**Hand-over after the visit: button badge press for 58 mm badges**

The customer supplies schools, clubs and small shops that make pin-back badges a few dozen at a time. They want a hand-operated bench press of their own, sold without consumables. It is a cheap product, and they expect 30,000 a year.

**What it must take.** Standard 58 mm tinplate shells, 69.5 mm paper discs with clear film, and pin backs up to 56.5 mm across. These close in two pressings: the first wraps print and film round the shell, the second closes that onto the back. With shell, paper and film together, the stack measures 58.4 mm.

**Who uses it.** Teachers and children from about ten up, untrained. There must be nothing to set between the two pressings and no loose tooling to lose. The handle must come back up by itself.

**Force.** The consumables supplier asks for 2.5 kN at the badge to close it. One hand should manage that with 200 N.

**Size.** Parked, it goes on a shelf 250 mm deep, in a space 90 mm wide and 400 mm high. It is carried between rooms, so no more than 1.5 kg.

**Life.** A busy school makes 2,000 badges a year, and they want five years: 10,000 badges. Dry rooms, ordinary dust, no oiling by the user.

**Standards.** Screws, nuts and any bearings in metric standard sizes, so that a school caretaker can replace them.

**The maker.** A plastics moulder with a small metal-parts shop. Their moulds open straight, with plain side slides at most; they have no collapsing cores. Assembly is by bench hands with ordinary hand tools and a small arbor press. No gluing or welding.

The designer's answer:

The hard case is the second pressing: 2.5 kN at the badge from 200 N at the hand, so at least 12.5:1, and more once springs take their share. The first pressing needs less force but a long travel, because 5.75 mm of paper all round has to fold down over the shell. Two lower dies and one ram must share a space 90 mm wide.

## Two dies in a 90 mm space

With room for the paper and a wall round it, each lower die comes out at 76.5 mm across. Loose dies are ruled out. A tray sliding crosswise is at least 153 mm wide when parked. A tray sliding lengthwise needs the frame's posts beside it, and 76.5 mm plus two 13 mm posts is already 102.5 mm. So I put the dies at opposite ends of a table that turns half a turn about a post. Parked, it lies in line with the base; in use it sweeps a circle of about 212 mm, which a bench can spare.

A single post would be simplest, but with the die 57 mm away it sees 2500 × 57 = 142 N·m. In a 13 mm bar that is about 660 MPa, so it would bend. With a second post behind the die, both work in tension. Counting the hand's 200 N, which presses 89 mm in front of the first post, the rear one carries (2500 × 57 + 200 × 89)/103 ≈ 1.6 kN and the front one 0.7 kN. In the rear post the weakest place is the tapped 9 mm end, at about 47 MPa; its M6 screws see about 77 MPa. The rear post stands 103 mm from the front one. The dies swing out to 95.3 mm and its near face is at 96.5 mm, so they pass, with 0.8 mm left after 0.4 mm of play. It also serves as the stop: a hook at each end of the table meets it from opposite sides, 180° apart.

Base, head and table are mouldings, ribbed on the hidden side. The table is ABS; base and head are glass-filled nylon, because ABS would not last there, as the check shows. Aluminium castings would carry the load with more in hand, but they are outside the maker's trade and heavier in a press that is carried about.

## Force that grows toward the end

A rack and pinion at a constant 12.5:1 would move the palm 250 mm for a 20 mm stroke. On a 160 mm arm that is a 90° swing. Most of the stroke needs little force, so I use a lever whose ratio rises. Its roller sits 25 mm from the pivot and pushes on the ram's flat head. It starts 6.5° below the pivot's level and ends 66° below it. The ratio at the palm is 160/24.8 = 6.4:1 at the start and 160/10.2 = 15.7:1 at the end, in a swing of 59°. With the pivot 14 mm behind the ram's axis, the roller stands almost exactly over the ram as the badge closes.

Going on to dead centre would multiply the force without limit, so the lever's tail lands on a pad in the head after 20 mm of ram travel. At the same point the ram's head meets a collar, which spares the second die when it is empty. A badge is closed at about 18 mm; the last 2 mm is there for the plastic frame to stretch.

The roller is a standard 6200 ball bearing, 30 × 9 mm. On the ram it makes a line contact of 0.418·√(2500 × 206 000/(15 × 9)) ≈ 820 MPa, so the ram is case-hardening steel with a hardened, ground head. The lever is glass-filled nylon, because I estimate 40 MPa in its belly under a full hand's force, too much for ABS. It is 192 mm long. The height limit would allow a little more, but when down its tip already stands over the front edge of the base, which is 242 mm long for that reason. On a 225 mm base the tip would overhang by 17 mm, and 200 N there would tip the press: 200 × 17 = 3.4 N·m, against at most 14 × 225 = 3.2 N·m from its weight. Forward pulls, which a high pivot makes worse, do tip it. As the first pressing ends the lever still stands 19° up, and 200 N square to it passes 46 mm outside the base's front edge: 200 × 46 = 9.2 N·m, against at most 14 × 242 = 3.4 N·m. A hold-down to the bench has to be worked out.

The return spring sits round a guide rod beside the ram. It gives 1.16 N/mm × 13 mm = 15 N with the lever up and 38 N with it down. The rod also keeps the ram's plate from turning.

## One upper die that does two jobs

In the first pressing the upper ring and the plug inside it must go down together, with the plug 7.4 mm up inside, so that paper and film fold into a skirt. In the second the plug must travel on through the ring and push the shell out. A catch set by hand would be forgotten. Instead the arriving die sets it: a peg on each lower ring pushes a finger on the upper ring and turns it 14.4° between its two positions. Three pins on the ring then stand either under solid plate or under holes. At their 30.5 mm radius that turn is 7.7 mm, which leaves each 5 mm pin about 1.4 mm clear of the edge of its 7.5 mm hole.

Below, the pickup ring sinks round a fixed pedestal. The crimp ring sinks 4 mm. A 45° bevel in its steel insert turns the skirt in from 58.4 to 56.8 mm, and a ledge on the pedestal rolls the shell's rim under the back. Tinplate would scrape a plastic edge, so the insert and the upper ring's liner are turned steel, chromed. The rings, pedestals and plug are ABS.

## Making and putting together

At 30,000 a year every plastic piece has its own mould. Most open in two halves. The head and lever need side slides for their cross holes, and the head's ram bore is cored small and reamed parallel to the posts. Posts, ram, pins and rod are cold formed, with threads and knurls where needed. Screws, nuts, washers, shims and bearing are bought in metric standard sizes.

1. Press insert and liner into their rings.
2. Stand springs and rings on the table, then screw the pedestals down through them.
3. Lay the table on the base and press in the posts, the front one through the table.
4. Build spring, guide rod, plate, ram, upper ring and plug into the head.
5. Press the head onto the posts and drive the four post screws.
6. Fit the roller in the lever, the lever in the head, and the pivot pin with its screw.

## Check against the brief

- **Consumables:** the paper has 0.8 mm of play on the diameter and the largest back 0.3 mm. The wrapped shell has none in its 58.4 mm bore. That fit and the shape that rolls the rim are to be tested on trial badges.
- **Nothing to set, no loose tooling:** met; the arriving die sets the upper one, and every die stays on the press.
- **Handle returns:** 15 N at the top against an estimated 4 N of weight; to be tested.
- **2.5 kN from 200 N:** missed as the badge first closes. There 200 × 11.6 = 2.3 kN, less about 0.2 kN for the springs. The full figure comes only in the last 0.8 mm of stroke, or less once friction is counted; whether that closes every badge is to be tested. The frame's stretch already moves the closing toward that point, so the second die must sit lower only by what this stretch, measured at 2.5 kN, leaves short of 1.2 mm, plus what friction, measured too, calls for.
- **Space:** met, at 242 × 76.5 × 379 mm in 250 × 90 × 400 mm, parked with the lever up.
- **1.5 kg:** estimated 1.44 kg, too close to the limit to call met; to be weighed with the parts still missing, and lightened if over.
- **10,000 badges:** to be tested, with 20,000 pressings, two to a badge. I estimate up to 25 MPa in the base and 39 MPa at peaks in the head. That is under ABS's yield of about 42 MPa but over its fatigue strength of about 15 MPa, so in ABS both might set or craze by then. The ABS ram plate bears 2500/168 ≈ 15 MPa under its washer, so the ABS pieces that carry the load have to be calculated too. The lever's nylon breaks at about 110 MPa in ordinary room damp. I take half of that, 55 MPa, for 20,000 pulls, which leaves 55/39 = 1.4 in hand at 2.5 kN, but 55/48 = 1.1 at the 3.1 kN below.
- **Metric standard parts:** met in their sizes, missed for changing the bearing. A caretaker can change screws and nuts, but the bearing sits on a pressed axle and needs an arbor press. Axle and pivot pin must become sliding fits, held by screws and kept from turning in the plastic. How to do that at the axle has to be worked out, as the cheeks leave no room for screw heads beside the lever.
- **Maker's limits:** no collapsing cores, glue or welds. Whether a small arbor press seats the head on both posts at once is to be tested.
- **No oiling by the user:** greased at assembly; wear to be tested. The bearing drawn is open to dust and must become a sealed one (2RS).
- **Cheap:** not costed; moulds, parts and assembly must be, at 30,000 a year.

Other weak spots stay open. A full 200 N pull near the end of the stroke can reach 200 × 15.7 = 3.1 kN. ABS would yield in the head at about 2.7 kN; the nylon sees 39 × 3.1/2.5 = 48 MPa at its peaks, not far under the 55 MPa I allow. The first pressing ends on the pedestal before the lever's stop, so a 400 N pull there could reach 400 × 9.7 ≈ 3.9 kN, or more as the frame stretches. That is 39 × 3.9/2.5 = 61 MPa in the head and 40 × 400/200 = 80 MPa in the lever, which may crack either if repeated, so both must be made thicker. The bearing's static rating, 2.36 kN, is a little under the load, so its races may mark; room must be found for a stronger one. With all play on one side the dies stand about 0.4 mm off line, and the upper ring's conical nose has to centre them, with (70.3 − 68.8)/2 = 0.75 mm of lead. Only friction holds the table against its stops, so it needs a detent. The closed lever leaves about 50 mm to the head in front of its tower. The pivot stands 33 mm higher for this than the mechanism needs, since 17 mm would be too little for a hand. The 50 mm clears a flat hand, about 30 mm thick, though not a fist, so the instructions must warn of it. For untrained children that isn't enough: a guard must cover this gap as well. Under the raised lever a finger can still enter the slot and reach the 20 mm gap that the ram's head closes. The lever itself comes down to about 19 mm above the sill at the slot's front, too little to be safe for a finger. A guard there must not trap fingers against the lever in its turn, and has to be worked out. The close ribs may show as faint sinks on the base.

## Still short of force, still open to a finger

The model that follows doesn't have the lower second die, the sliding axle and pivot pin, the guards, the hold-down, the detent, the stronger sealed bearing, or the thicker head and lever. All of them hold up its release.

design.py (build123d, millimetres) builds the pieces and their assembly, and ends with product, the parts list, where each made piece names the folder of its shop programs. Its other words: bodies: what moves as one, the first standing still; joins: how the copies of a body hold; joints: a tree, each at 0 in the pose drawn; after: joints that move first; stops: copies that meet at the end of a range; followers: pushed along until they touch; springs: their two ends; order: each copy with the way it comes from, and how far; show: about six seconds of the product at work; pushed: stays until it is moved on; yearly: how many are made in a year; spec: the ratings, loads, sizes and flows of such a product; turn: leaves its place by turning. Part 1 of 2:

FILE: design.py
"""Hand press for 58 mm button badges, with a swivel table."""

from math import asin, atan, copysign, cos, degrees, radians, sin, tan

from build123d import *


# Mouldings
DRAFT = 0.6
WALL, THIN_WALL, THICK_WALL, RIB, LOAD_RIB = 3.5, 2.5, 4.2, 2.2, 3.4
EDGE_R, RIM_R = 2, 1
M5, M6, M6_CLEAR, M6_WASHER, WASHER_T = 5, 6, 6.6, 12, 1.6
PITCH, MOUTH, CHAMFER = {M5: 0.8, M6: 1}, 0.2, 0.4
WIDE_WASHER = 18  # ISO 7093 M6 and ISO 7092 M10
FLANGE_D, FLANGE_T, SCREW_L = 14.5, 1.4, 16  # DIN 967 M6
SCREW_WELL_D, SCREW_WELL = 15, 5
PRESS_FIT, PIN_FIT = 0.08, 0.03  # tight on the diameter; what is pressed into plastic is knurled as well
KNURL_L = 4
SNUG_FIT, RUN_FIT, SLIP_FIT = 0.1, 0.25, 0.45  # play on the diameter

# Frame: the front post stands at x = 0
DIE_X = 57
REAR_X = 103  # clear of the swinging dies
POSTS = [(0, 0), (REAR_X, 0)]
POST_D = 13
JOURNAL_D, JOURNAL_PLAY = 11, 0.6  # the shoulder above it keeps the table down
TENON_D = 9  # the posts are pressed in, and their tenons reach right through base and head: the screws tighten on steel
TAP_DEPTH = 18
BASE_L, BASE_W, BASE_H, BASE_NOSE = 242, 72, 17, -121  # the nose reaches under the tip of the closed lever
POST_BOSS, TENON_L = 18, BASE_H - SCREW_WELL
BASE_RIBS, BASE_RIB, BASE_RIB_PITCH, BASE_LATTICE, BASE_BULKHEAD = 9, 3.8, 6.7, 32.5, -28

# Table
TABLE_T, TABLE_SKIN, TABLE_W = 7, 4, 76
TABLE_Z = BASE_H + TABLE_T
TABLE_CORNER, HOOK_TIP, HOOK_W, HOOK_Y = 61, 105, 10, -JOURNAL_D / 2
TABLE_END = [(TABLE_CORNER, -TABLE_W / 2, 6), (HOOK_TIP, HOOK_Y - HOOK_W, 1.5), (HOOK_TIP, HOOK_Y, 1.5),  # corners: x, y, radius
             (88, HOOK_Y, 12), (81, 27, 10), (TABLE_CORNER, TABLE_W / 2, 6)]  # the corner behind the die encloses a spring's seat
TABLE_BOSS, DIE_FLOOR = 20, 3  # the boss centres a pedestal
SEAT_DEPTH = 1.5  # seats of pedestals and springs
TABLE_TURN = -57

# Lower dies: heights above the table
BADGE_BORE, PAPER_BORE = 58.4, 70.3  # standard 58 mm shell with paper and film; 69.5 mm paper disc
RING_D, RING_TOP, RING_FLOOR, RING_SKIRT = 76.5, 34, 28.5, 16.5
STEP_D, STEP_Z = 67.5, 8
RING_PARTING = RING_TOP - 1.5
DECK_T = 3
PEG_X, PEG_D, PEG_FOOT, PEG_TOP = 41.5, 5.4, 26, 58
STEM_D, RING_PLAY = 42, 0.35
KEY_W, KEY_H, KEY_PLAY = 3, 1.2, 0.4
WELL_D, BOSS_TOP = 19.5, SCREW_WELL + DIE_FLOOR - TABLE_T
WELL_FLOOR = BOSS_TOP + DIE_FLOOR
PICKUP_D, PICKUP_SHOULDER, PICKUP_TRAVEL = 56, 19, 8
TONGUE_TOP, PEDESTAL_RIBS = 24.7, range(30, 360, 60)
CRIMP_SHOULDER, CRIMP_TRAVEL = 16, 4
INSERT_D, INSERT_BORE, INSERT_BEVEL = 63, 56.8, 1.5  # the bore passes the pin back of a 58 mm badge, up to 56.5 across
LEDGE_DROP, CURL_H, BACK_SEAT_D = 0.2, 1.4, 53  # the bevel leads the shell's rim onto the ledge, which rolls it in under the back
LEDGE_Z = RING_FLOOR - CRIMP_TRAVEL - INSERT_BEVEL - LEDGE_DROP
CRIMP_TOP = LEDGE_Z + CURL_H
RECESSES = [(40, 5), (30, 7.5)]  # diameter and depth of the steps that clear the back's pin
INSERT_H = RING_FLOOR - CRIMP_SHOULDER
DIE_SPRING_D, SPRING_CIRCLE, SPRING_ANGLES = 7, 27.5, (45, 135, 225, 315)
SPIGOT_D, SPIGOT_H, RIB_SPREAD = 4.6, 2.5, 25
FOOT_ANGLES = [seat + side * RIB_SPREAD for seat in SPRING_ANGLES for side in (1, -1)]

# Upper die
UPPER_Z, UPPER_D, UPPER_H = 60.5, 70.2, 19
NOSE_D, NOSE_H = 68.8, 4  # a cone that finds the lower ring and cannot stick in it
LINER_H, LINER_LIP = 14, 0.6  # steel liner
MODE_GAP, PIN_GAP, PIN_LAND, PIN_LEAD = 8, 0.6, 5.2, 0.8  # the pins' gap, land and lead-in
PIN_D, PIN_HOLE, PIN_CIRCLE, PIN_ANGLES = 5, 7.5, 30.5, (68, 188, 308)
FINGER_W, FINGER_H, FINGER_TIP = 5, 9, 46.5
SHIFT = degrees(asin((PEG_D + FINGER_W) / 2 / PEG_X))
OVERSHIFT = 0.6  # so that the table reaches its stop before the ring does
PLATE_D, PLATE_T = 72, 7
PLATE_Z = UPPER_Z + UPPER_H + MODE_GAP
PLUG_RECESS, PLUG_DISH, PLUG_LAND = 8, 3, 2.2
NECK_D, NECK_PLAY, NECK_KEY = 51, 3, 3  # the ring clears the neck and rides on the plug's short rim alone, so it cannot wedge
PLUG_Z = UPPER_Z + PLUG_RECESS
PLUG_RIM = LINER_H - PLUG_RECESS
PLUG_H = PLATE_Z + PLATE_T - WALL - PLUG_Z
HUB_D, HUB_BORE, HUB_FLOOR = 19, 13, 4
VENT_D, VENT_CIRCLE, VENT_ANGLE = 2.5, 16, 120
WASHER_SEAT = 1

# Head: heights above its underside
HEAD_Z, BEAM_H, BEAM_W, BEAM_FRONT, BEAM_R, BEAM_BLEND, HEAD_REAR = 103, 31, 30, -8, 4, 2.4, 114.5
TOWER_FRONT, TOWER_REAR, TOWER_W, TOWER_H, TOWER_R = 38, 95, 41.7, 126.5, 26  # so high that the closed lever clears a flat hand
SLOT_W, SLOT_SILL, CHEEK_R, TOWER_CORNER_R, TOWER_FOOT_R = 21.3, 64, 3, 3.5, 3
ROOM_W, CHEEK_RIBS, CHEEK_RIB_PITCH = 28.7, range(-2, 2), 6  # the cheeks are thinned to a wall, with ribs that carry the pivot and guide the ram
GRIP_TIP, GRIP_W, GRIP_Z, GRIP_WALL = -103, 22, 10.5, 3
SCALLOP_START, SCALLOP_PITCH, SCALLOP_DEPTH, SCALLOPS = -95, 15, 2.5, 4
THROAT_START, THROAT_END = -22, -10.5
HEAD_SOCKET, BACK_CELL_W = 22, 31.2
JOURNAL_TOP, SHAFT_TOP = TENON_L + TABLE_T + JOURNAL_PLAY, HEAD_Z - SCREW_WELL
POST_L = SHAFT_TOP + BEAM_H - SCREW_WELL
PIVOT_X, PIVOT_H, PIVOT_D, PIVOT_SPAN = 71, 109.5, 10, 39
PIVOT_Z = HEAD_Z + PIVOT_H
PIVOT_HEAD, PIVOT_HEAD_H, PIVOT_HEAD_R, PIVOT_SEAT = 12, 3, 1.5, 12.5
PIVOT_L, PIVOT_TAP, PIVOT_PLAY = PIVOT_SPAN + 0.2, 12, 0.1  # the screw tightens on the pin's end
PIVOT_HOLE = PIVOT_D - PIN_FIT  # the pin is tight in both cheeks and knurled into the far one, so that only the lever turns

# Lever: drawn lying along -x, with the pivot at the origin
LEVER_RISE = 61
LEVER_L, LEVER_W, LEVER_TIP_W, LEVER_WALL = 192, 21, 16, 2.8
HEEL_R, HEEL_Z, FORK_R, FORK_CORNER = 9, 5, 10, 80
STOP_X, STOP_Z, STOP_L, STOP_R = 10.5, 16.5, 5.5, 1.5  # with the lever raised, a lug meets the end of the slot
TAIL_X, TAIL_Z, TAIL_R = 9.5, -18, 3  # with the lever down, its tail lies flat on a pad at the end of the slot
TAIL_PAD_W, TAIL_PAD_TOP = 19, PIVOT_H - 10
LEVER_BACK = [(-78, -12, 150), (-155, -0.5, 300), (-LEVER_L, 1, 4)]  # corners: x, z, radius
LEVER_BELLY = [(-LEVER_L + 2, -10, 7), (-145, -22.5, 200), (-72, -32.5, 150), (-36, -25, 25)]
LEVER_LOW = -34
CROSS_FIRST, CROSS_PITCH, CROSSES, CROSS_RIB, CELL_R = -47, 40, 4, 1.4, 1.4
PAD_D, PAD_SPAN = 13.5, SLOT_W + 1.1  # the slot's draft widens it toward the pivot
ROLLER_D, ROLLER_W, AXLE_D, AXLE_L = 30, 9, 10, 20  # ball bearing 6200
ROLLER_ARM, ROLLER_DIP = 25, 6.5
ROLLER_AT = (-ROLLER_ARM * cos(radians(LEVER_RISE + ROLLER_DIP)), -ROLLER_ARM * sin(radians(LEVER_RISE + ROLLER_DIP)))
ROLLER_DROP = ROLLER_ARM * sin(radians(ROLLER_DIP))
RACE_D, FORK_GAP, FORK_PLAY = 16.4, 10.6, 1.5
SHIM_D, SHIM_T = 16, 0.5  # DIN 988, one on each side of the inner ring
AXLE_HOLE = AXLE_D - PIN_FIT

# Ram, and the guide rod behind it that carries the return spring
RAM_BORE, RAM_PLAY, HEADED_R = 13, 0.1, 0.6
RAM_D = RAM_BORE - RAM_PLAY
RAM_HEAD_L, RAM_HEAD_W, RAM_HEAD_H, RAM_HEAD_R = 28, 21, 6, 10  # its flats run between the cheeks' ribs
RAM_Z = PLATE_Z + PLATE_T - WASHER_SEAT + WASHER_T
RAM_L = PIVOT_Z - ROLLER_DROP - ROLLER_D / 2 - RAM_Z
PILOT_D, PILOT_L = 10, RAM_Z - PLUG_Z - PLUG_H + HUB_FLOOR  # centres plate and plug; the centre screw tightens on its end
ROD_X, ROD_D, ROD_L, ROD_HEAD_D, ROD_HEAD_H = 15, 7, 61, 11, 3
ROD_THREAD_L, ROD_SLOT, ROD_SLOT_DEPTH, ROD_WASHER_T = 10, 1.2, 1.5, 1
ROD_Z = PLATE_Z + PLATE_T - WALL
ROD_SEAT = HEAD_Z - ROD_Z
ROD_BOSS, POCKET_D, POCKET_Z = 12, 11.8, 5
STROKE = UPPER_Z - TABLE_Z - RING_FLOOR + MODE_GAP + CRIMP_TRAVEL  # a badge is closed 2 mm earlier; the rest stretches the frame
PICKUP_STROKE = PLUG_Z - TABLE_Z - RING_FLOOR
COLLAR_H = RAM_Z + RAM_L - RAM_HEAD_H - STROKE - HEAD_Z  # the ram's head ends the stroke on this collar
SWING, PICKUP_SWING = (degrees(asin((s + ROLLER_DROP) / ROLLER_ARM)) - ROLLER_DIP for s in (STROKE, PICKUP_STROKE))

# Springs: wire, outside, active coils, fitted length, preload travel
RETURN_SPRING = (1.1, 10.5, 15, ROD_Z + ROD_L - HEAD_Z - POCKET_Z, 13)
PICKUP_SPRING = (0.6, DIE_SPRING_D, 7, PICKUP_SHOULDER - DECK_T + SEAT_DEPTH, 4)
CRIMP_SPRING = (0.9, DIE_SPRING_D, 6, CRIMP_SHOULDER - DECK_T + SEAT_DEPTH, 4)

ON_FLOOR = (Align.CENTER, Align.CENTER, Align.MIN)
HANGING = (Align.CENTER, Align.CENTER, Align.MAX)
FLIP, TO_FRONT, TO_BACK = Rot(X=180), Rot(X=90), Rot(X=-90)
CUT = Mode.SUBTRACT


def lean(height):
    return height * tan(radians(DRAFT))


def polar(r, angle):
    return r * cos(radians(angle)), r * sin(radians(angle))


def stud(d, z0, z1, at=((0, 0),), mode=Mode.ADD):
    """A drafted round boss or hole, d across at z0 and narrowing toward z1."""
    radii = [d / 2, d / 2 - lean(abs(z1 - z0))]
    with Locations(*[(x, y, (z0 + z1) / 2) for x, y in at]):
        Cone(*(radii if z1 > z0 else radii[::-1]), abs(z1 - z0), mode=mode)


def shank(d, z0, z1, at=((0, 0),), mode=Mode.ADD):
    with Locations(*[(x, y, (z0 + z1) / 2) for x, y in at]):
        Cylinder(d / 2, abs(z1 - z0), mode=mode)


def press_seat(d, z0, z1, at=((0, 0),), mode=Mode.ADD):
    """A steel end or its moulded seat: drafted from d at z0, and parallel next to z1, where the knurl grips."""
    knurl_from = z1 - copysign(KNURL_L, z1 - z0)
    stud(d, z0, knurl_from, at, mode)
    shank(d - 2 * lean(abs(knurl_from - z0)), knurl_from, z1, at, mode)


def rib(t, z0, z1, start, end, mode=Mode.ADD):
    """A drafted rib or groove from start to end, t thick at z0 and narrowing toward z1."""
    run, tip = Vector(end) - Vector(start), t / 2 - lean(abs(z1 - z0))
    with BuildSketch(Plane(start, x_dir=(-run.Y, run.X), z_dir=run)) as section:
        Polygon((-t / 2, z0), (t / 2, z0), (tip, z1), (-tip, z1), align=None)
    extrude(section.sketch, run.length, dir=run, mode=mode)


def span(x0, x1, width, mode=Mode.ADD):
    """A rectangle from x0 to x1, centred on the x axis."""
    with Locations(((x0 + x1) / 2, 0)):
        Rectangle(x1 - x0, width, mode=mode)


def pockets(cells, depth, mode=CUT):
    """Drafted pockets between ribs; a cell too small for the mould's steel stays full."""
    extrude([f for f in cells.sketch.faces() if f.area > 8], depth, dir=(0, 0, 1), taper=DRAFT, mode=mode)


def tapped(thread, depth):
    """A countersunk tapped hole, drilled three pitches deeper."""
    CounterSinkHole(thread / 2, thread / 2 + MOUTH, depth, counter_sink_angle=90)
    Hole((thread - PITCH[thread]) / 2, depth + 3 * PITCH[thread])


def round_corners(sketch, corners):
    for x, y, radius in corners:
        fillet(sketch.vertices().sort_by_distance((x, y, 0))[0], radius)


SPRING_SEATS = [polar(SPRING_CIRCLE, a) for a in SPRING_ANGLES]


def make_base():
    middle = (BASE_NOSE + BASE_L / 2, 0)
    with BuildSketch() as lattice:
        with Locations((BASE_BULKHEAD - BASE_LATTICE, 0)), GridLocations(BASE_LATTICE, 0, 3, 1):
            Rectangle(2 * BASE_W, RIB, rotation=45)
            Rectangle(2 * BASE_W, RIB, rotation=-45)
        span(BASE_BULKHEAD, BASE_L, 2 * BASE_W, CUT)
    with BuildSketch() as cells:  # a lattice under the nose, close ribs where the crimp bends it
        with Locations(middle):
            SlotOverall(BASE_L - 2 * THICK_WALL, BASE_W - 2 * THICK_WALL)
        add(lattice.sketch, mode=CUT)
        for count, end in ((BASE_RIBS, DIE_X + SPRING_CIRCLE), (BASE_RIBS - 2, REAR_X)):
            with GridLocations(0, BASE_RIB_PITCH, 1, count):
                span(BASE_BULKHEAD, end, BASE_RIB, CUT)
        with Locations((BASE_BULKHEAD, 0), (DIE_X - SPRING_CIRCLE, 0), (DIE_X + SPRING_CIRCLE, 0)):
            Rectangle(RIB, BASE_W, mode=CUT)
        with Locations(*POSTS):
            Rectangle(GRIP_WALL, BASE_W, mode=CUT)
            Circle(POST_BOSS / 2, mode=CUT)
    with BuildPart() as base:
        with BuildSketch(), Locations(middle):
            SlotOverall(BASE_L, BASE_W)
        extrude(amount=BASE_H, taper=DRAFT)
        fillet(base.edges().group_by(Axis.Z)[-1], EDGE_R)
        pockets(cells, BASE_H - THICK_WALL)
        stud(SCREW_WELL_D, 0, SCREW_WELL, POSTS, CUT)
        press_seat(TENON_D - PIN_FIT, BASE_H, SCREW_WELL, POSTS, CUT)
    return base.part


def make_post():
    with BuildPart() as post:
        press_seat(TENON_D, TENON_L, 0)
        shank(JOURNAL_D, TENON_L, JOURNAL_TOP)
        shank(POST_D, JOURNAL_TOP, SHAFT_TOP)
        press_seat(POST_D, SHAFT_TOP, SHAFT_TOP + HEAD_SOCKET)
        stud(TENON_D, SHAFT_TOP + HEAD_SOCKET, POST_L)
        ends = post.edges().filter_by(GeomType.CIRCLE).sort_by(Axis.Z)
        chamfer([ends[0], ends[-1]], CHAMFER)
        with Locations((0, 0, POST_L), FLIP):
            tapped(M6, TAP_DEPTH)
    return post.part


def make_table():
    dies = [(DIE_X, 0), (-DIE_X, 0)]
    corners = TABLE_END + [(-x, y, r) for x, y, r in TABLE_END[::-1]]
    with BuildSketch() as outline:
        Polygon(*[c[:2] for c in corners], align=None)
        round_corners(outline, corners)
    with BuildSketch() as cells:  # ribs underneath
        add(offset(outline.sketch, -THIN_WALL, mode=Mode.PRIVATE))
        with Locations(*dies):
            Circle(STEM_D / 2 + THIN_WALL, mode=CUT)
            for a in (min(FOOT_ANGLES), max(FOOT_ANGLES)):  # under the feet that bring the crimp's load down nearest the posts
                Rectangle(2 * DIE_X / cos(radians(a)), LOAD_RIB, rotation=a, mode=CUT)
            Circle(STEM_D / 2 - THIN_WALL)
            with PolarLocations(0, 2, 45, 180):
                Rectangle(2 * TABLE_W, RIB, mode=CUT)
        Rectangle(2 * DIE_X, RIB, mode=CUT)
        with Locations((0, 0), *dies):
            Circle(TABLE_BOSS / 2, mode=CUT)
        Rectangle(RIB, TABLE_W, mode=CUT)
    with BuildPart() as table:
        extrude(outline.sketch, TABLE_T, taper=DRAFT)
        fillet(table.edges().group_by(Axis.Z)[-1], RIM_R)
        pockets(cells, TABLE_T - TABLE_SKIN)
        stud(JOURNAL_D + RUN_FIT + 2 * lean(TABLE_T), 0, TABLE_T, mode=CUT)
        seat = TABLE_T - SEAT_DEPTH
        for x, _ in dies:  # seats of the dies
            stud(STEM_D - 2 * lean(CRIMP_SHOULDER) + SLIP_FIT, TABLE_T, seat, [(x, 0)], CUT)
            stud(DIE_SPRING_D + SLIP_FIT, TABLE_T, seat, [(x + u, v) for u, v in SPRING_SEATS], CUT)
            way = x / DIE_X
            rib(KEY_W + KEY_PLAY - SNUG_FIT, seat, TABLE_T, (x + way * (STEM_D / 2 - KEY_H), 0), (x + way * (STEM_D / 2 + 1), 0))
        stud(TABLE_BOSS, seat, TABLE_T + BOSS_TOP, dies)
        stud(SCREW_WELL_D, 0, SCREW_WELL, dies, CUT)
        stud(M6_CLEAR, SCREW_WELL, TABLE_T + BOSS_TOP, dies, CUT)
    return table.part


def pedestal(head_d, top, shoulder, roof):
    """A mushroom on a keyed stem that is hollow up to roof, with a well for its nut."""
    neck = max(roof, shoulder)
    with BuildPart() as body:
        stud(head_d, top, shoulder)
        fillet(body.edges().group_by(Axis.Z)[-1], CHAMFER)
        if roof > shoulder:
            stud(head_d - 2 * THIN_WALL, shoulder, roof, mode=CUT)
        stud(STEM_D + 2 * lean(neck - CRIMP_SHOULDER), neck, -SEAT_DEPTH)
        stud(STEM_D - 2 * DECK_T, -SEAT_DEPTH, roof, mode=CUT)
        stud(WELL_D + 2 * THIN_WALL, roof, -SEAT_DEPTH)
        for a in PEDESTAL_RIBS:
            rib(THIN_WALL, roof, -SEAT_DEPTH, polar(WELL_D / 2, a), polar(STEM_D / 2 - 1, a))
            if roof > shoulder:
                rib(LOAD_RIB, roof, shoulder, polar(STEM_D / 2 - 1, a), polar(head_d / 2 - 1, a))
        stud(WELL_D, top, WELL_FLOOR, mode=CUT)
        stud(TABLE_BOSS + RUN_FIT, -SEAT_DEPTH, BOSS_TOP, mode=CUT)
        stud(M6_CLEAR, WELL_FLOOR, BOSS_TOP, mode=CUT)
        with BuildSketch(Plane.XY.offset(-SEAT_DEPTH)):
            span(STEM_D / 2 - KEY_H - SLIP_FIT, STEM_D / 2 + 1, KEY_W + KEY_PLAY)
        extrude(amount=shoulder + SEAT_DEPTH, taper=DRAFT, mode=CUT)
    return body.part


def make_pickup_pedestal():
    return pedestal(PICKUP_D, RING_FLOOR, PICKUP_SHOULDER, RING_FLOOR - WALL)


def make_crimp_pedestal():
    with BuildSketch(Plane.XY.offset(CRIMP_SHOULDER)) as cells:  # its rim is cored from below
        Circle(BACK_SEAT_D / 2)
        Circle(STEM_D / 2 + THIN_WALL, mode=CUT)
        for a in PEDESTAL_RIBS[:3]:
            Rectangle(INSERT_D, LOAD_RIB, rotation=a, mode=CUT)
    with BuildPart() as body:
        add(pedestal(INSERT_BORE - RING_PLAY, LEDGE_Z, CRIMP_SHOULDER, CRIMP_TOP - RECESSES[-1][1] - THIN_WALL))
        stud(BACK_SEAT_D, LEDGE_Z, CRIMP_TOP)
        for d, depth in RECESSES:
            stud(d, CRIMP_TOP, CRIMP_TOP - depth, mode=CUT)
        fillet(body.edges().group_by(Axis.Z)[-1], CHAMFER)
        pockets(cells, LEDGE_Z - DECK_T - CRIMP_SHOULDER)
    return body.part

def lower_ring(shoulder, travel, room):
    """A sprung ring with the paper's counterbore, a room above its shoulder and a shift peg; its sleeve meets the table after travel."""
    deck, peg = shoulder - DECK_T, (-PEG_X, 0)
    with BuildPart() as ring:
        stud(RING_D, RING_TOP, RING_SKIRT)
        stud(PAPER_BORE + 2 * lean(RING_TOP - RING_FLOOR), RING_TOP, RING_FLOOR, mode=CUT)
        fillet(ring.edges().group_by(Axis.Z)[-1], RIM_R)
        stud(RING_D - 2 * THIN_WALL, RING_SKIRT, RING_FLOOR - DECK_T, mode=CUT)
        stud(STEP_D, RING_FLOOR - DECK_T, STEP_Z)
        stud(STEP_D - 2 * RIB, STEP_Z, deck, mode=CUT)
        stud(STEM_D + 2 * THIN_WALL, deck, travel)
        for a in FOOT_ANGLES:
            rib(LOAD_RIB, deck, STEP_Z, polar(STEM_D / 2, a), polar(STEP_D / 2 - 1, a))
            rib(LOAD_RIB, deck, travel, polar(STEM_D / 2, a), polar(SPRING_CIRCLE, a))  # feet that carry the crimp's load
        stud(SPIGOT_D, deck, deck - SPIGOT_H, SPRING_SEATS)
        add(room, mode=CUT)
        stud(STEM_D + RING_PLAY + 2 * lean(RING_FLOOR - CRIMP_SHOULDER), RING_FLOOR, travel, mode=CUT)
        rib(KEY_W, travel, shoulder, (STEM_D / 2 - KEY_H, 0), (STEM_D / 2 + 1, 0))
        rib(PEG_D - 1, RING_PARTING, PEG_FOOT, peg, (-RING_D / 2 + 1, 0))
        stud(PEG_D, RING_PARTING, PEG_FOOT, [peg])
        stud(PEG_D, RING_PARTING, PEG_TOP, [peg])
        fillet(ring.edges().group_by(Axis.Z)[-1], RIM_R)
    return ring.part

def make_pickup_ring():
    with BuildPart() as room:
        stud(BADGE_BORE, RING_FLOOR, PICKUP_SHOULDER)
        stud(STEM_D + 2 * THIN_WALL, PICKUP_SHOULDER, TONGUE_TOP, mode=CUT)  # tongues lengthen its guide, between the pedestal's ribs
        for a in PEDESTAL_RIBS:
            rib(LOAD_RIB + 1, TONGUE_TOP, PICKUP_SHOULDER, polar(WELL_D / 2, a), polar(PICKUP_D / 2, a))
    return lower_ring(PICKUP_SHOULDER, PICKUP_TRAVEL, room.part)


def make_crimp_ring():
    with BuildPart() as room:
        stud(INSERT_D - PRESS_FIT, RING_FLOOR, CRIMP_SHOULDER)
    return lower_ring(CRIMP_SHOULDER, CRIMP_TRAVEL, room.part)


def make_crimp_insert():
    with BuildPart() as insert:
        stud(INSERT_D, INSERT_H, 0)  # knurled, and tapered like its moulded seat
        chamfer(insert.edges().group_by(Axis.Z)[0], CHAMFER)
        with Locations((0, 0, INSERT_H)):
            CounterSinkHole(INSERT_BORE / 2, INSERT_BORE / 2 + INSERT_BEVEL, counter_sink_angle=90)
    return insert.part


def make_upper_liner():
    with BuildPart() as liner:
        stud(INSERT_D, 0, LINER_H)  # knurled, and tapered like its moulded seat
        chamfer(liner.edges().group_by(Axis.Z)[-1], CHAMFER)
        Hole(BADGE_BORE / 2)
        fillet(liner.edges().group_by(Axis.Z)[0].sort_by(SortBy.RADIUS)[0], LINER_LIP)
    return liner.part


def make_upper_ring():
    inner, outer = NECK_D / 2, NECK_D / 2 + NECK_KEY + KEY_PLAY
    notch = [Vector(r, side * KEY_W / 2).rotate(Axis.Z, side * (SHIFT + OVERSHIFT)) for r, side in ((inner, -1), (outer, -1), (outer, 1), (inner, 1))]
    with BuildPart() as ring:
        stud(UPPER_D, UPPER_H, NOSE_H)
        Cone(NOSE_D / 2, UPPER_D / 2 - lean(UPPER_H - NOSE_H), NOSE_H, align=ON_FLOOR)
        chamfer(ring.edges().group_by(Axis.Z)[0], CHAMFER)
        stud(INSERT_D - PRESS_FIT, 0, LINER_H, mode=CUT)
        stud(NECK_D + NECK_PLAY, UPPER_H, LINER_H, mode=CUT)
        with BuildSketch(Plane.XY.offset(LINER_H)):  # the plug's key ends the turn in this notch
            Polygon(*notch, align=None)
        extrude(amount=UPPER_H - LINER_H, taper=-DRAFT, mode=CUT)
        rib(FINGER_W, UPPER_H, UPPER_H - FINGER_H, (-FINGER_TIP + FINGER_W / 2, 0), (-UPPER_D / 2 + 1, 0))
        stud(FINGER_W, UPPER_H, UPPER_H - FINGER_H, [(-FINGER_TIP + FINGER_W / 2, 0)])
        stud(PIN_D, UPPER_H, UPPER_H + MODE_GAP - PIN_GAP, [polar(PIN_CIRCLE, a) for a in PIN_ANGLES])
        chamfer(ring.edges().group_by(Axis.Z)[-1], PIN_LEAD)
    return ring.part


def make_plug():
    face_r = (BADGE_BORE - RING_PLAY) / 2 - PLUG_LAND
    dish_r = (face_r ** 2 + PLUG_DISH ** 2) / (2 * PLUG_DISH)
    with BuildPart() as cup:
        stud(NECK_D - 2 * RIB, PLUG_H, 0)
        with Locations((0, 0, PLUG_DISH + WALL - dish_r)):
            Sphere(dish_r, rotation=(90, 0, 0), mode=CUT)
        stud(HUB_D, 0, PLUG_H, mode=CUT)
        for a in range(30, 360, 60):
            rib(LOAD_RIB, 0, PLUG_H, polar(HUB_BORE / 2, a), polar(NECK_D / 2, a), CUT)
    with BuildPart() as plug:
        stud(BADGE_BORE - RING_PLAY, PLUG_RIM, 0)
        chamfer(plug.edges().group_by(Axis.Z)[0], CHAMFER)
        stud(NECK_D, PLUG_RIM, PLUG_H)
        rib(KEY_W, PLUG_RIM, PLUG_H, (NECK_D / 2 - 1, 0), (NECK_D / 2 + NECK_KEY, 0))
        with Locations((0, 0, PLUG_DISH - dish_r)):
            Sphere(dish_r, rotation=(90, 0, 0), mode=CUT)
        add(cup.part, mode=CUT)
        stud(HUB_BORE, 0, PLUG_H - HUB_FLOOR, mode=CUT)
        stud(PILOT_D + RUN_FIT, PLUG_H - HUB_FLOOR, PLUG_H, mode=CUT)
        stud(VENT_D, PLUG_H, 0, [polar(VENT_CIRCLE, VENT_ANGLE)], CUT)
    return plug.part


def make_ram_plate():
    recess, stop = PLATE_T - WALL, HEAD_Z - PLATE_Z
    with BuildSketch() as cells:  # beside each hole a land takes the mode pin at pickup
        Circle(PLATE_D / 2 - THIN_WALL)
        Circle(NECK_D / 2 + RIB, mode=CUT)
        span(0, PLATE_D / 2, 2 * KEY_W, CUT)
        for a in PIN_ANGLES:
            with Locations(Rot(Z=a + SHIFT) * Pos(PIN_CIRCLE, (RIB - PIN_LAND) / 2)):
                Rectangle(2 * PIN_HOLE, PIN_HOLE + RIB + PIN_LAND, mode=CUT)
    with BuildPart() as plate:
        stud(PLATE_D, 0, PLATE_T)
        fillet(plate.edges().group_by(Axis.Z)[-1], RIM_R)
        pockets(cells, recess)
        stud(NECK_D - 2 * lean(PLUG_H - PLUG_RIM - recess) + SLIP_FIT, 0, recess, mode=CUT)
        rib(KEY_W + RUN_FIT, 0, recess, (NECK_D / 2 - 1, 0), (NECK_D / 2 + NECK_KEY + SLIP_FIT, 0), CUT)
        stud(ROD_BOSS, PLATE_T, stop, [(ROD_X, 0)])  # meets the head at the top of the stroke
        stud(ROD_D, stop, recess, [(ROD_X, 0)], CUT)  # its draft makes it tight on the rod's knurl
        stud(WIDE_WASHER + SLIP_FIT, PLATE_T, PLATE_T - WASHER_SEAT, mode=CUT)
        stud(PILOT_D + RUN_FIT, PLATE_T, recess, mode=CUT)
        stud(VENT_D, PLATE_T, 0, [polar(VENT_CIRCLE, VENT_ANGLE)], CUT)
        stud(PIN_HOLE, 0, PLATE_T, [polar(PIN_CIRCLE, a + SHIFT) for a in PIN_ANGLES], CUT)
    return plate.part


def tower_block():
    """The tower and the block behind it."""
    corners = [(HEAD_REAR - lean(BEAM_H), BEAM_H, TOWER_CORNER_R), (TOWER_REAR, BEAM_H, TOWER_FOOT_R),
               (TOWER_REAR - lean(TOWER_H - BEAM_H), TOWER_H, TOWER_CORNER_R), (TOWER_FRONT + lean(TOWER_H), TOWER_H, TOWER_R)]
    with BuildPart() as block:
        with BuildSketch(Plane.XZ) as side:
            Polygon((TOWER_FRONT, 0), (HEAD_REAR, 0), *[c[:2] for c in corners], align=None)
            round_corners(side, corners)
        extrude(amount=TOWER_W, both=True)
        rib(TOWER_W, 0, TOWER_H + 1, (0, 0), (HEAD_REAR + 1, 0), Mode.INTERSECT)
        flanks = block.faces().sort_by(Axis.Y)
        fillet([e for f in (flanks[0], flanks[-1]) for e in f.edges() if e.center().Z > 1], CHEEK_R)
    return block.part


def grip_relief():
    """The room for the fingers under the grip."""
    cusps = [(SCALLOP_START + k * SCALLOP_PITCH, GRIP_Z) for k in range(SCALLOPS + 1)]
    with BuildPart() as relief:
        with BuildSketch(Plane.XZ):
            with BuildLine():
                for a, b in zip(cusps, cusps[1:]):
                    SagittaArc(a, b, SCALLOP_DEPTH)
                Line(cusps[-1], (THROAT_START, GRIP_Z))
                TangentArc((THROAT_START, GRIP_Z), (THROAT_END, 0), tangent=(1, 0))
                Polyline((THROAT_END, 0), (2 * GRIP_TIP, 0), (2 * GRIP_TIP, GRIP_Z), cusps[0])
            make_face()
        extrude(amount=2 * TOWER_W, both=True)
    return relief.part


def lever_slot():
    """The room between the ribbed cheeks; its rear end stops the lever both ways."""
    rear, top = PIVOT_X + STOP_X - lean(PIVOT_H + STOP_Z - BEAM_H), TOWER_H + 1
    with BuildPart() as ribs:
        for x in (PIVOT_X + k * CHEEK_RIB_PITCH for k in CHEEK_RIBS):
            rib(THICK_WALL, BEAM_H, top, (x, -TOWER_W), (x, TOWER_W))
        rib(2 * WALL, BEAM_H, top, (TOWER_FRONT, -TOWER_W), (TOWER_FRONT, TOWER_W))
    with BuildPart() as slot:
        with BuildSketch(Plane.XY.offset(BEAM_H)):
            span(TOWER_FRONT + 1, rear, ROOM_W)
        extrude(amount=top - BEAM_H, taper=-DRAFT)
        fillet(slot.edges().group_by(Axis.Z)[0].filter_by(Axis.X), RIM_R)
        add(ribs.part, mode=CUT)
        with BuildSketch(Plane.XY.offset(BEAM_H)):
            span(TOWER_FRONT - WALL, rear, SLOT_W)
        extrude(amount=top - BEAM_H, taper=-DRAFT)
        with BuildSketch(Plane.XY.offset(BEAM_H)):
            span(PIVOT_X + TAIL_X - lean(PIVOT_H - BEAM_H), TOWER_REAR, TAIL_PAD_W)
        extrude(amount=TAIL_PAD_TOP - BEAM_H, taper=DRAFT, mode=CUT)
    return slot.part


def make_head():
    ram, rod, inner = (DIE_X, 0), (DIE_X + ROD_X, 0), TOWER_W - 2 * GRIP_WALL
    bulkhead = PIVOT_X + STOP_X + RIB
    with BuildSketch() as beam_cells:  # cored from below; the beam's walls and ribs run on under the cheeks
        with Locations((GRIP_TIP / 2, 0)):
            SlotOverall(-GRIP_TIP - 2 * GRIP_WALL, GRIP_W - 2 * GRIP_WALL)
        with Locations(*[(SCALLOP_START + k * SCALLOP_PITCH, 0) for k in range(SCALLOPS + 1)]):
            Rectangle(RIB, GRIP_W, mode=CUT)
        span(BEAM_FRONT, 0, GRIP_W, CUT)
        span(TOWER_FRONT + GRIP_WALL, bulkhead - GRIP_WALL, inner)
        span(TOWER_FRONT, bulkhead, BEAM_W - 2 * lean(BEAM_H), CUT)
        span(BEAM_FRONT + GRIP_WALL, bulkhead - GRIP_WALL, BEAM_W - 2 * WALL)
        with GridLocations(0, (BEAM_W - WALL) / 3, 1, 2):
            span(0, DIE_X, LOAD_RIB, CUT)
        span(DIE_X, bulkhead, THIN_WALL, CUT)
        span(TOWER_REAR, HEAD_REAR - GRIP_WALL, inner)
        span(TOWER_FRONT, TOWER_FRONT + GRIP_WALL, inner, CUT)
        span(DIE_X - GRIP_WALL / 2, DIE_X + GRIP_WALL / 2, BEAM_W - WALL, CUT)
        with Locations(*POSTS):
            Rectangle(GRIP_WALL, inner, mode=CUT)
        with Locations(ram, *POSTS):
            Circle(POST_BOSS / 2, mode=CUT)
        with Locations(rod):
            Circle(POCKET_D / 2 + GRIP_WALL, mode=CUT)
    with BuildSketch() as back_cell:  # the tower is hollow behind the lever's stop
        span(bulkhead, TOWER_REAR - GRIP_WALL, BACK_CELL_W)
        fillet(back_cell.vertices(), EDGE_R)
    with BuildPart() as beam:
        with BuildSketch() as plan:
            span(BEAM_FRONT, TOWER_FRONT + WALL, BEAM_W)
            fillet(plan.vertices().group_by(Axis.X)[0], BEAM_R)
        extrude(amount=BEAM_H, taper=DRAFT)
        fillet(beam.edges().group_by(Axis.Z)[-1].sort_by(Axis.X)[:-1], EDGE_R)
    with BuildPart() as grip:
        with BuildSketch(), Locations(((GRIP_TIP + GRIP_W) / 2, 0)):
            SlotOverall(GRIP_W - GRIP_TIP, GRIP_W)
        extrude(amount=BEAM_H, taper=DRAFT)
        fillet(grip.edges().group_by(Axis.Z)[-1], EDGE_R)
        add(grip_relief(), mode=CUT)
    with BuildPart() as head:
        add([tower_block(), beam.part])
        root = head.edges().filter_by_position(Axis.X, TOWER_FRONT, TOWER_FRONT + 1).filter_by_position(Axis.Y, -BEAM_W / 2, BEAM_W / 2)
        fillet(root.filter_by_position(Axis.Z, 1, BEAM_H + 1), BEAM_BLEND)
        add(grip.part)
        add(lever_slot(), mode=CUT)
        pockets(beam_cells, BEAM_H - WALL)
        pockets(back_cell, TOWER_H - THICK_WALL)
        rib(WALL, TOWER_H - WALL, BEAM_H, (bulkhead - 1, 0), (TOWER_REAR - 2, 0))  # backs both stops of the lever
        rib(THIN_WALL, BEAM_H, SLOT_SILL, (TOWER_FRONT + 2, -SLOT_W / 2 - 1), (TOWER_FRONT + 2, SLOT_W / 2 + 1))  # closes the foot of the slot in front
        press_seat(POST_D - PIN_FIT, 0, HEAD_SOCKET, POSTS, CUT)
        stud(SCREW_WELL_D, BEAM_H + TOWER_FOOT_R, BEAM_H - SCREW_WELL, POSTS, CUT)
        stud(TENON_D + SNUG_FIT, HEAD_SOCKET, BEAM_H, POSTS, CUT)
        stud(POST_BOSS, BEAM_H, COLLAR_H, [ram])
        with Locations((*ram, COLLAR_H)):
            CounterSinkHole(RAM_BORE / 2, RAM_BORE / 2 + HEADED_R, COLLAR_H, counter_sink_angle=90)
        stud(POCKET_D, BEAM_H + RIM_R, POCKET_Z, [rod], CUT)
        stud(ROD_D + RUN_FIT + 2 * lean(POCKET_Z), POCKET_Z, 0, [rod], CUT)
        for side in (1, -1):
            with Locations(Location((PIVOT_X, side * PIVOT_SPAN / 2, PIVOT_H), (-90 * side, 0, 0))):
                Hole(PIVOT_HOLE / 2, PIVOT_SPAN / 2)
                Cylinder(PIVOT_SEAT / 2, WALL, align=ON_FLOOR, mode=CUT)
    return head.part


def lever_side():
    """The lever's outline from the side: stop lug, back, tip, belly, fork, tail and heel."""
    stop, root = (Vector(x, STOP_Z).rotate(Axis.Z, LEVER_RISE) for x in (STOP_X, STOP_X - STOP_L))
    tail, heel = (Vector(TAIL_X, z).rotate(Axis.Z, LEVER_RISE - SWING - DRAFT) for z in (TAIL_Z, HEEL_Z))
    fork = Vector(ROLLER_AT) + Vector(polar(FORK_R / cos(radians(FORK_CORNER / 2)), LEVER_RISE - 90 - FORK_CORNER / 2))
    corners = [(stop.X, stop.Y, STOP_R), (root.X, root.Y, STOP_L), *LEVER_BACK, *LEVER_BELLY,
               (fork.X, fork.Y, FORK_R), (tail.X, tail.Y, TAIL_R), (heel.X, heel.Y, HEEL_R)]
    with BuildSketch() as side:
        Polygon(*[c[:2] for c in corners], align=None)
        round_corners(side, corners)
    return side.sketch


def make_lever():
    def half(x, inset):
        return (LEVER_W + (LEVER_W - LEVER_TIP_W) * x / LEVER_L) / 2 - inset

    def plan(x0, x1, inset):
        Polygon((x0, -half(x0, inset)), (x1, -half(x1, inset)), (x1, half(x1, inset)), (x0, half(x0, inset)), align=None)

    floor, height = Plane.XY.offset(LEVER_LOW), 1.5 * -LEVER_LOW
    fork_front = ROLLER_AT[0] - ROLLER_D / 2 - FORK_PLAY
    side = Plane.XZ * lever_side()
    with BuildSketch(floor) as cells:
        plan(WALL - LEVER_L, fork_front - THIN_WALL, LEVER_WALL)
        for x in (CROSS_FIRST - k * CROSS_PITCH for k in range(CROSSES)):
            slant = degrees(atan(2 * half(x, LEVER_WALL - CROSS_RIB / 2) / CROSS_PITCH))
            with Locations((x, 0)):
                Rectangle(1.2 * CROSS_PITCH, CROSS_RIB, rotation=slant, mode=CUT)
                Rectangle(1.2 * CROSS_PITCH, CROSS_RIB, rotation=-slant, mode=CUT)
        fillet(cells.vertices(), CELL_R)  # blunt tips, so that the mould's steel lasts
        span(fork_front, HEEL_R - THIN_WALL, FORK_GAP)
    with BuildPart() as hollow:
        pockets(cells, height, Mode.ADD)
        with BuildSketch(Plane.XZ):  # the back stays WALL thick
            Rectangle(3 * LEVER_L, LEVER_L)
            add(lever_side().moved(Pos(Y=-WALL)), mode=CUT)
        extrude(amount=LEVER_W, both=True, mode=CUT)
    with BuildPart() as lever:
        with BuildSketch(floor):
            plan(-LEVER_L - WALL, 2 * HEEL_R, 0)
        extrude(amount=height, taper=DRAFT)
        extrude(side, LEVER_W, both=True, mode=Mode.INTERSECT)
        flanks = lever.faces().sort_by(Axis.Y)
        fillet(flanks[0].edges() + flanks[-1].edges(), EDGE_R)
        with Locations(Plane.XZ):
            Cylinder(PAD_D / 2, PAD_SPAN)
        add(hollow.part, mode=CUT)
        with Locations(Plane.XZ):
            Hole(PIVOT_D / 2 + PIVOT_PLAY)
            with Locations(ROLLER_AT):
                Hole(AXLE_HOLE / 2)
    return lever.part


def make_ram():
    with BuildPart() as ram:
        with BuildSketch(Plane.XY.offset(RAM_L)):
            RectangleRounded(RAM_HEAD_L, RAM_HEAD_W, RAM_HEAD_R)
        extrude(amount=-RAM_HEAD_H)
        Cylinder(RAM_D / 2, RAM_L - RAM_HEAD_H, align=ON_FLOOR)
        fillet(ram.edges().filter_by(lambda e: e.is_closed).sort_by(Axis.Z)[-1], HEADED_R)
        Cylinder(PILOT_D / 2, PILOT_L, align=HANGING)
        chamfer(ram.edges().group_by(Axis.Z)[0], CHAMFER)
        with Locations(Pos(Z=-PILOT_L) * FLIP):
            tapped(M6, TAP_DEPTH)
    return ram.part

def make_guide_rod():
    with BuildPart() as rod:
        shank(M5, -ROD_THREAD_L, 0)
        press_seat(ROD_D, ROD_SEAT, 0)  # pressed through the plate; the nut tightens on its shoulder
        shank(ROD_D, ROD_SEAT, ROD_L)
        shank(ROD_HEAD_D, ROD_L, ROD_L + ROD_HEAD_H)
        fillet(rod.edges().group_by(Axis.Z)[-1], HEADED_R)
        with Locations((0, 0, ROD_L + ROD_HEAD_H)):
            Box(ROD_HEAD_D, ROD_SLOT, ROD_SLOT_DEPTH, align=HANGING, mode=CUT)
    return rod.part


def make_pivot_pin():
    with BuildPart() as pin:
        Cylinder(PIVOT_HEAD / 2, PIVOT_HEAD_H, align=ON_FLOOR)
        fillet(pin.edges().group_by(Axis.Z)[-1], PIVOT_HEAD_R)
        Cylinder(PIVOT_D / 2, PIVOT_L, align=HANGING)
        chamfer(pin.edges().group_by(Axis.Z)[0], CHAMFER)
        with Locations(Pos(Z=-PIVOT_L) * FLIP):
            tapped(M6, PIVOT_TAP)
    return pin.part


def make_axle():
    with BuildPart() as axle:
        Cylinder(AXLE_D / 2, AXLE_L, align=ON_FLOOR)  # ground k5 for the bearing, knurled at its trailing end
        chamfer(axle.edges().filter_by(GeomType.CIRCLE), CHAMFER)
    return axle.part


def tube(outside, bore, length):
    with BuildPart() as ring:
        Cylinder(outside / 2, length, align=ON_FLOOR)
        Hole(bore / 2)
    return ring.part


def coil(wire, outside, coils, fitted, preload):
    return tube(outside, outside - 2 * wire, fitted)


def make_return_spring():
    return coil(*RETURN_SPRING)


def make_pickup_spring():
    return coil(*PICKUP_SPRING)


def make_crimp_spring():
    return coil(*CRIMP_SPRING)


def make_pan_screw(thread, length, head_d, head_h):
    """ISO 7045, with a cross recess."""
    with BuildPart() as screw:
        Cylinder(head_d / 2, head_h, align=ON_FLOOR)
        fillet(screw.edges().group_by(Axis.Z)[-1], 0.55 * head_h)
        Cylinder(thread / 2, length, align=HANGING)
        with BuildSketch(Plane.XZ, Plane.YZ), Locations((0, head_h)):
            Trapezoid(thread, 0.65 * head_h, 55, rotation=180, align=(Align.CENTER, Align.MIN))
        extrude(amount=thread / 10, both=True, mode=CUT)
    return screw.part


def make_cap_screw(length):
    """ISO 4762 M6."""
    with BuildPart() as screw:
        Cylinder(5, 6, align=ON_FLOOR)
        Cylinder(M6 / 2, length, align=HANGING)
        with BuildSketch(Plane.XY.offset(6)):
            RegularPolygon(2.5, 6, major_radius=False)
        extrude(amount=-3.3, mode=CUT)
    return screw.part

def make_flange_screw():
    """DIN 967 M6: a pan head on a collar."""
    with BuildPart() as screw:
        add(make_pan_screw(M6, SCREW_L, 11, 4.55))
        Cylinder(FLANGE_D / 2, FLANGE_T, align=ON_FLOOR)
    return screw.part


def make_nut(thread, flats, height):
    """ISO 7040, with a nylon insert in its collar."""
    with BuildPart() as nut:
        with BuildSketch():
            RegularPolygon(flats / 2, 6, major_radius=False, rotation=30)
        extrude(amount=0.75 * height)
        Cylinder(0.45 * flats, height, align=ON_FLOOR)
        Hole(thread / 2)
    return nut.part


TABLE_TOP = Location((0, 0, TABLE_Z), TABLE_TURN)
PICKUP_DIE, CRIMP_DIE = TABLE_TOP * Pos(DIE_X, 0), TABLE_TOP * Rot(Z=180) * Pos(DIE_X, 0)
DIES = [PICKUP_DIE, CRIMP_DIE]
UPPER_DIE = Location((DIE_X, 0, UPPER_Z), SHIFT)
LEVER = Pos(PIVOT_X, 0, PIVOT_Z) * Rot(Y=LEVER_RISE)
ROLLER = LEVER * Pos(ROLLER_AT[0], 0, ROLLER_AT[1]) * TO_FRONT

if __name__ == "__main__":
    post, flange_screw, die_nut = make_post(), make_flange_screw(), make_nut(M6, 10, 7)
    wide_washer, shim = tube(WIDE_WASHER, 6.4, WASHER_T), tube(SHIM_D, AXLE_D + SNUG_FIT, SHIM_T)
    pickup_spring, crimp_spring = make_pickup_spring(), make_crimp_spring()
    hub_seat = RAM_Z - PILOT_L - WASHER_T
    assembly = Compound(children=[
        Location() * make_base(),  # Base-1
        *[Pos(x, y, SCREW_WELL) * post for x, y in POSTS],  # Post
        *[Pos(x, y, SCREW_WELL) * FLIP * flange_screw for x, y in POSTS],  # Post screw
        Pos(0, 0, HEAD_Z) * make_head(),  # Head-1
        *[Pos(x, y, SCREW_WELL + POST_L) * flange_screw for x, y in POSTS],  # Post screw
        TABLE_TOP * Pos(Z=-TABLE_T) * make_table(),  # Table-1
        PICKUP_DIE * make_pickup_pedestal(),  # Pickup pedestal-1
        PICKUP_DIE * make_pickup_ring(),  # Pickup ring-1
        *[PICKUP_DIE * Pos(x, y, -SEAT_DEPTH) * pickup_spring for x, y in SPRING_SEATS],  # Pickup spring
        CRIMP_DIE * make_crimp_pedestal(),  # Crimp pedestal-1
        CRIMP_DIE * make_crimp_ring(),  # Crimp ring-1
        CRIMP_DIE * Pos(Z=CRIMP_SHOULDER) * make_crimp_insert(),  # Crimp insert-1
        *[CRIMP_DIE * Pos(x, y, -SEAT_DEPTH) * crimp_spring for x, y in SPRING_SEATS],  # Crimp spring
        *[die * Pos(Z=SCREW_WELL - TABLE_T) * FLIP * flange_screw for die in DIES],  # Die screw
        *[die * Pos(Z=WELL_FLOOR) * wide_washer for die in DIES],  # Wide washer
        *[die * Pos(Z=WELL_FLOOR + WASHER_T) * die_nut for die in DIES],  # Die nut
        Pos(DIE_X, 0, RAM_Z) * make_ram(),  # Ram-1
        Pos(DIE_X, 0, RAM_Z - WASHER_T) * tube(WIDE_WASHER, 10.5, WASHER_T),  # Ram washer-1
        Pos(DIE_X, 0, PLATE_Z) * make_ram_plate(),  # Ram plate-1
        Pos(DIE_X, 0, PLUG_Z) * make_plug(),  # Plug-1
        Pos(DIE_X, 0, hub_seat) * tube(M6_WASHER, 6.4, WASHER_T),  # Washer-1
        Pos(DIE_X, 0, hub_seat) * FLIP * make_cap_screw(SCREW_L),  # Centre screw-1
        UPPER_DIE * make_upper_ring(),  # Upper ring-1
        UPPER_DIE * make_upper_liner(),  # Upper liner-1
        Pos(DIE_X + ROD_X, 0, ROD_Z) * make_guide_rod(),  # Guide rod-1
        Pos(DIE_X + ROD_X, 0, ROD_Z) * FLIP * tube(10, 5.3, ROD_WASHER_T),  # Rod washer-1
        Pos(DIE_X + ROD_X, 0, ROD_Z - ROD_WASHER_T) * FLIP * make_nut(M5, 8, 6.2),  # Rod nut-1
        Pos(DIE_X + ROD_X, 0, HEAD_Z + POCKET_Z) * make_return_spring(),  # Return spring-1
        LEVER * make_lever(),  # Lever-1
        Pos(PIVOT_X, PIVOT_SPAN / 2, PIVOT_Z) * TO_BACK * make_pivot_pin(),  # Pivot pin-1
        Pos(PIVOT_X, PIVOT_SPAN / 2 - PIVOT_L, PIVOT_Z) * TO_FRONT * make_pan_screw(M6, 10, 12, 4.6),  # Pivot screw-1
        ROLLER * Pos(Z=-AXLE_L / 2) * make_axle(),  # Axle-1
        ROLLER * Pos(Z=-ROLLER_W / 2) * tube(RACE_D, AXLE_D, ROLLER_W),  # Roller inner ring-1
        ROLLER * Pos(Z=-ROLLER_W / 2) * tube(ROLLER_D, RACE_D + 0.2, ROLLER_W),  # Roller-1
        *[ROLLER * turn * Pos(Z=ROLLER_W / 2) * shim for turn in (Location(), FLIP)],  # Roller shim
    ])


def copies(name, count):
    return [f"{name}-{k + 1}" for k in range(count)]


def put(names, way=None, travel=None):
    return {"put": names, "from": way, "travel": travel} if way else {"put": names}


HAND_FORCE, CRIMP_FORCE = 200, 2500
UP, DOWN, FORK_MOUTH = [0, 0, 1], [0, 0, -1], [-0.87, 0, -0.5]
AT_PICKUP, AT_CRIMP = -TABLE_TURN, -TABLE_TURN - 180
BLUE = {"material": "ABS", "finish": "#76a9e8 plastic"}
FLANGE_SCREW = {"bought": "pan head screw with collar DIN 967 M6x16", "material": "steel", "finish": "zinc steel", "grams": 7,
                "threads": [{"male": True, "d": M6, "pitch": PITCH[M6], "from": [0, 0, 0], "to": [0, 0, -SCREW_L]}]}
product = {
    "name": "Button badge press, 58 mm",
    "yearly": 30000,
    "pieces": {
        **{name: {"folder": name.lower().replace(" ", "_"), **BLUE} for name in (
            "Table", "Pickup pedestal", "Pickup ring", "Crimp pedestal", "Crimp ring", "Ram plate", "Plug", "Upper ring")},
        **{name: {"folder": name.lower(), **BLUE, "material": "PA6-GF30"} for name in (
            "Base", "Head", "Lever")},  # up to 40 MPa at full force, too much for ABS
        "Post": {"folder": "post", "material": "cold-heading steel C10C", "finish": "chrome"},
        "Crimp insert": {"folder": "crimp_insert", "material": "mild steel S235", "finish": "chrome"},
        "Upper liner": {"folder": "upper_liner", "material": "mild steel S235", "finish": "chrome"},
        "Ram": {"folder": "ram", "material": "case-hardening steel 16MnCr5", "finish": "nickel"},
        "Guide rod": {"folder": "guide_rod", "material": "cold-heading steel C10C", "finish": "zinc steel"},
        "Pivot pin": {"folder": "pivot_pin", "material": "cold-heading steel C10C", "finish": "zinc steel"},
        "Axle": {"folder": "axle", "material": "cold-heading steel C10C", "finish": "blackened steel"},
        **{name: {"folder": name.lower().replace(" ", "_"), "material": "spring steel", "finish": "steel"} for name in (
            "Return spring", "Pickup spring", "Crimp spring")},
        "Post screw": FLANGE_SCREW,  # post, pivot and centre screws have a locking patch
        "Pivot screw": {"bought": "ISO7045 M6x10"},
        "Centre screw": {"bought": "ISO4762 M6x16"},
        "Die screw": FLANGE_SCREW,
        "Die nut": {"bought": "ISO7040 M6"},
        "Rod nut": {"bought": "ISO7040 M5"},
        "Washer": {"bought": "ISO7089 M6"},
        "Wide washer": {"bought": "large washer ISO 7093 M6", "material": "steel", "finish": "zinc steel", "grams": 2.8},
        "Ram washer": {"bought": "small washer ISO 7092 M10", "material": "steel", "finish": "zinc steel", "grams": 2.1},
        "Rod washer": {"bought": "ISO7089 M5"},
        "Roller shim": {"bought": "shim ring DIN 988 10x16x0.5", "material": "steel", "finish": "steel", "grams": 0.5},
        "Roller inner ring": {"bought": "BEARING 6200"},
        "Roller": {"bought": "BEARING 6200"},
    },
    "bodies": {
        "frame": ["Base-1"],
        "table": ["Table-1", "Pickup pedestal-1", "Crimp pedestal-1", *copies("Die screw", 2), *copies("Wide washer", 2), *copies("Die nut", 2),
                  *copies("Pickup spring", 4), *copies("Crimp spring", 4)],
        "pickup ring": ["Pickup ring-1"],
        "crimp ring": ["Crimp ring-1", "Crimp insert-1"],
        "lever": ["Lever-1", "Axle-1", "Roller inner ring-1", *copies("Roller shim", 2)],
        "roller": ["Roller-1"],
        "ram": ["Ram-1", "Ram washer-1", "Ram plate-1", "Plug-1", "Washer-1", "Centre screw-1", "Guide rod-1", "Rod washer-1", "Rod nut-1"],
        "upper ring": ["Upper ring-1", "Upper liner-1"],
    },
    "joins": [["Crimp insert-1", "Crimp ring-1", "press"], ["Upper liner-1", "Upper ring-1", "press"],
              ["Axle-1", "Lever-1", "press"], ["Roller inner ring-1", "Axle-1", "press"],
              ["Pivot pin-1", "Head-1", "press"], ["Guide rod-1", "Ram plate-1", "press"],
              *[[name, moulding, "press"] for name in copies("Post", 2) for moulding in ("Base-1", "Head-1")]],
    "joints": [
        {"name": "table", "type": "hinge", "on": "frame", "moves": "table", "at": [0, 0, TABLE_Z], "axis": UP, "range": [AT_CRIMP, AT_PICKUP]},
        {"name": "lever", "type": "hinge", "on": "frame", "moves": "lever", "at": [PIVOT_X, 0, PIVOT_Z], "axis": [0, -1, 0],
         "range": [0, SWING], "after": {"table": AT_CRIMP}},
        {"name": "roller", "type": "hinge", "on": "lever", "moves": "roller", "at": ROLLER.position, "axis": [0, 1, 0]},
        {"name": "ram", "type": "slide", "on": "frame", "moves": "ram", "at": [DIE_X, 0, HEAD_Z], "axis": DOWN, "range": [0, STROKE]},
        {"name": "upper", "type": "turn-slide", "on": "ram", "moves": "upper ring", "at": UPPER_DIE.position, "axis": UP,
         "range": {"slide": [0, MODE_GAP], "turn": [-2 * SHIFT - OVERSHIFT, OVERSHIFT]}},
        {"name": "pickup", "type": "slide", "on": "table", "moves": "pickup ring", "at": PICKUP_DIE.position, "axis": DOWN, "range": [0, PICKUP_TRAVEL]},
        {"name": "crimp", "type": "slide", "on": "table", "moves": "crimp ring", "at": CRIMP_DIE.position, "axis": DOWN, "range": [0, CRIMP_TRAVEL]},
    ],
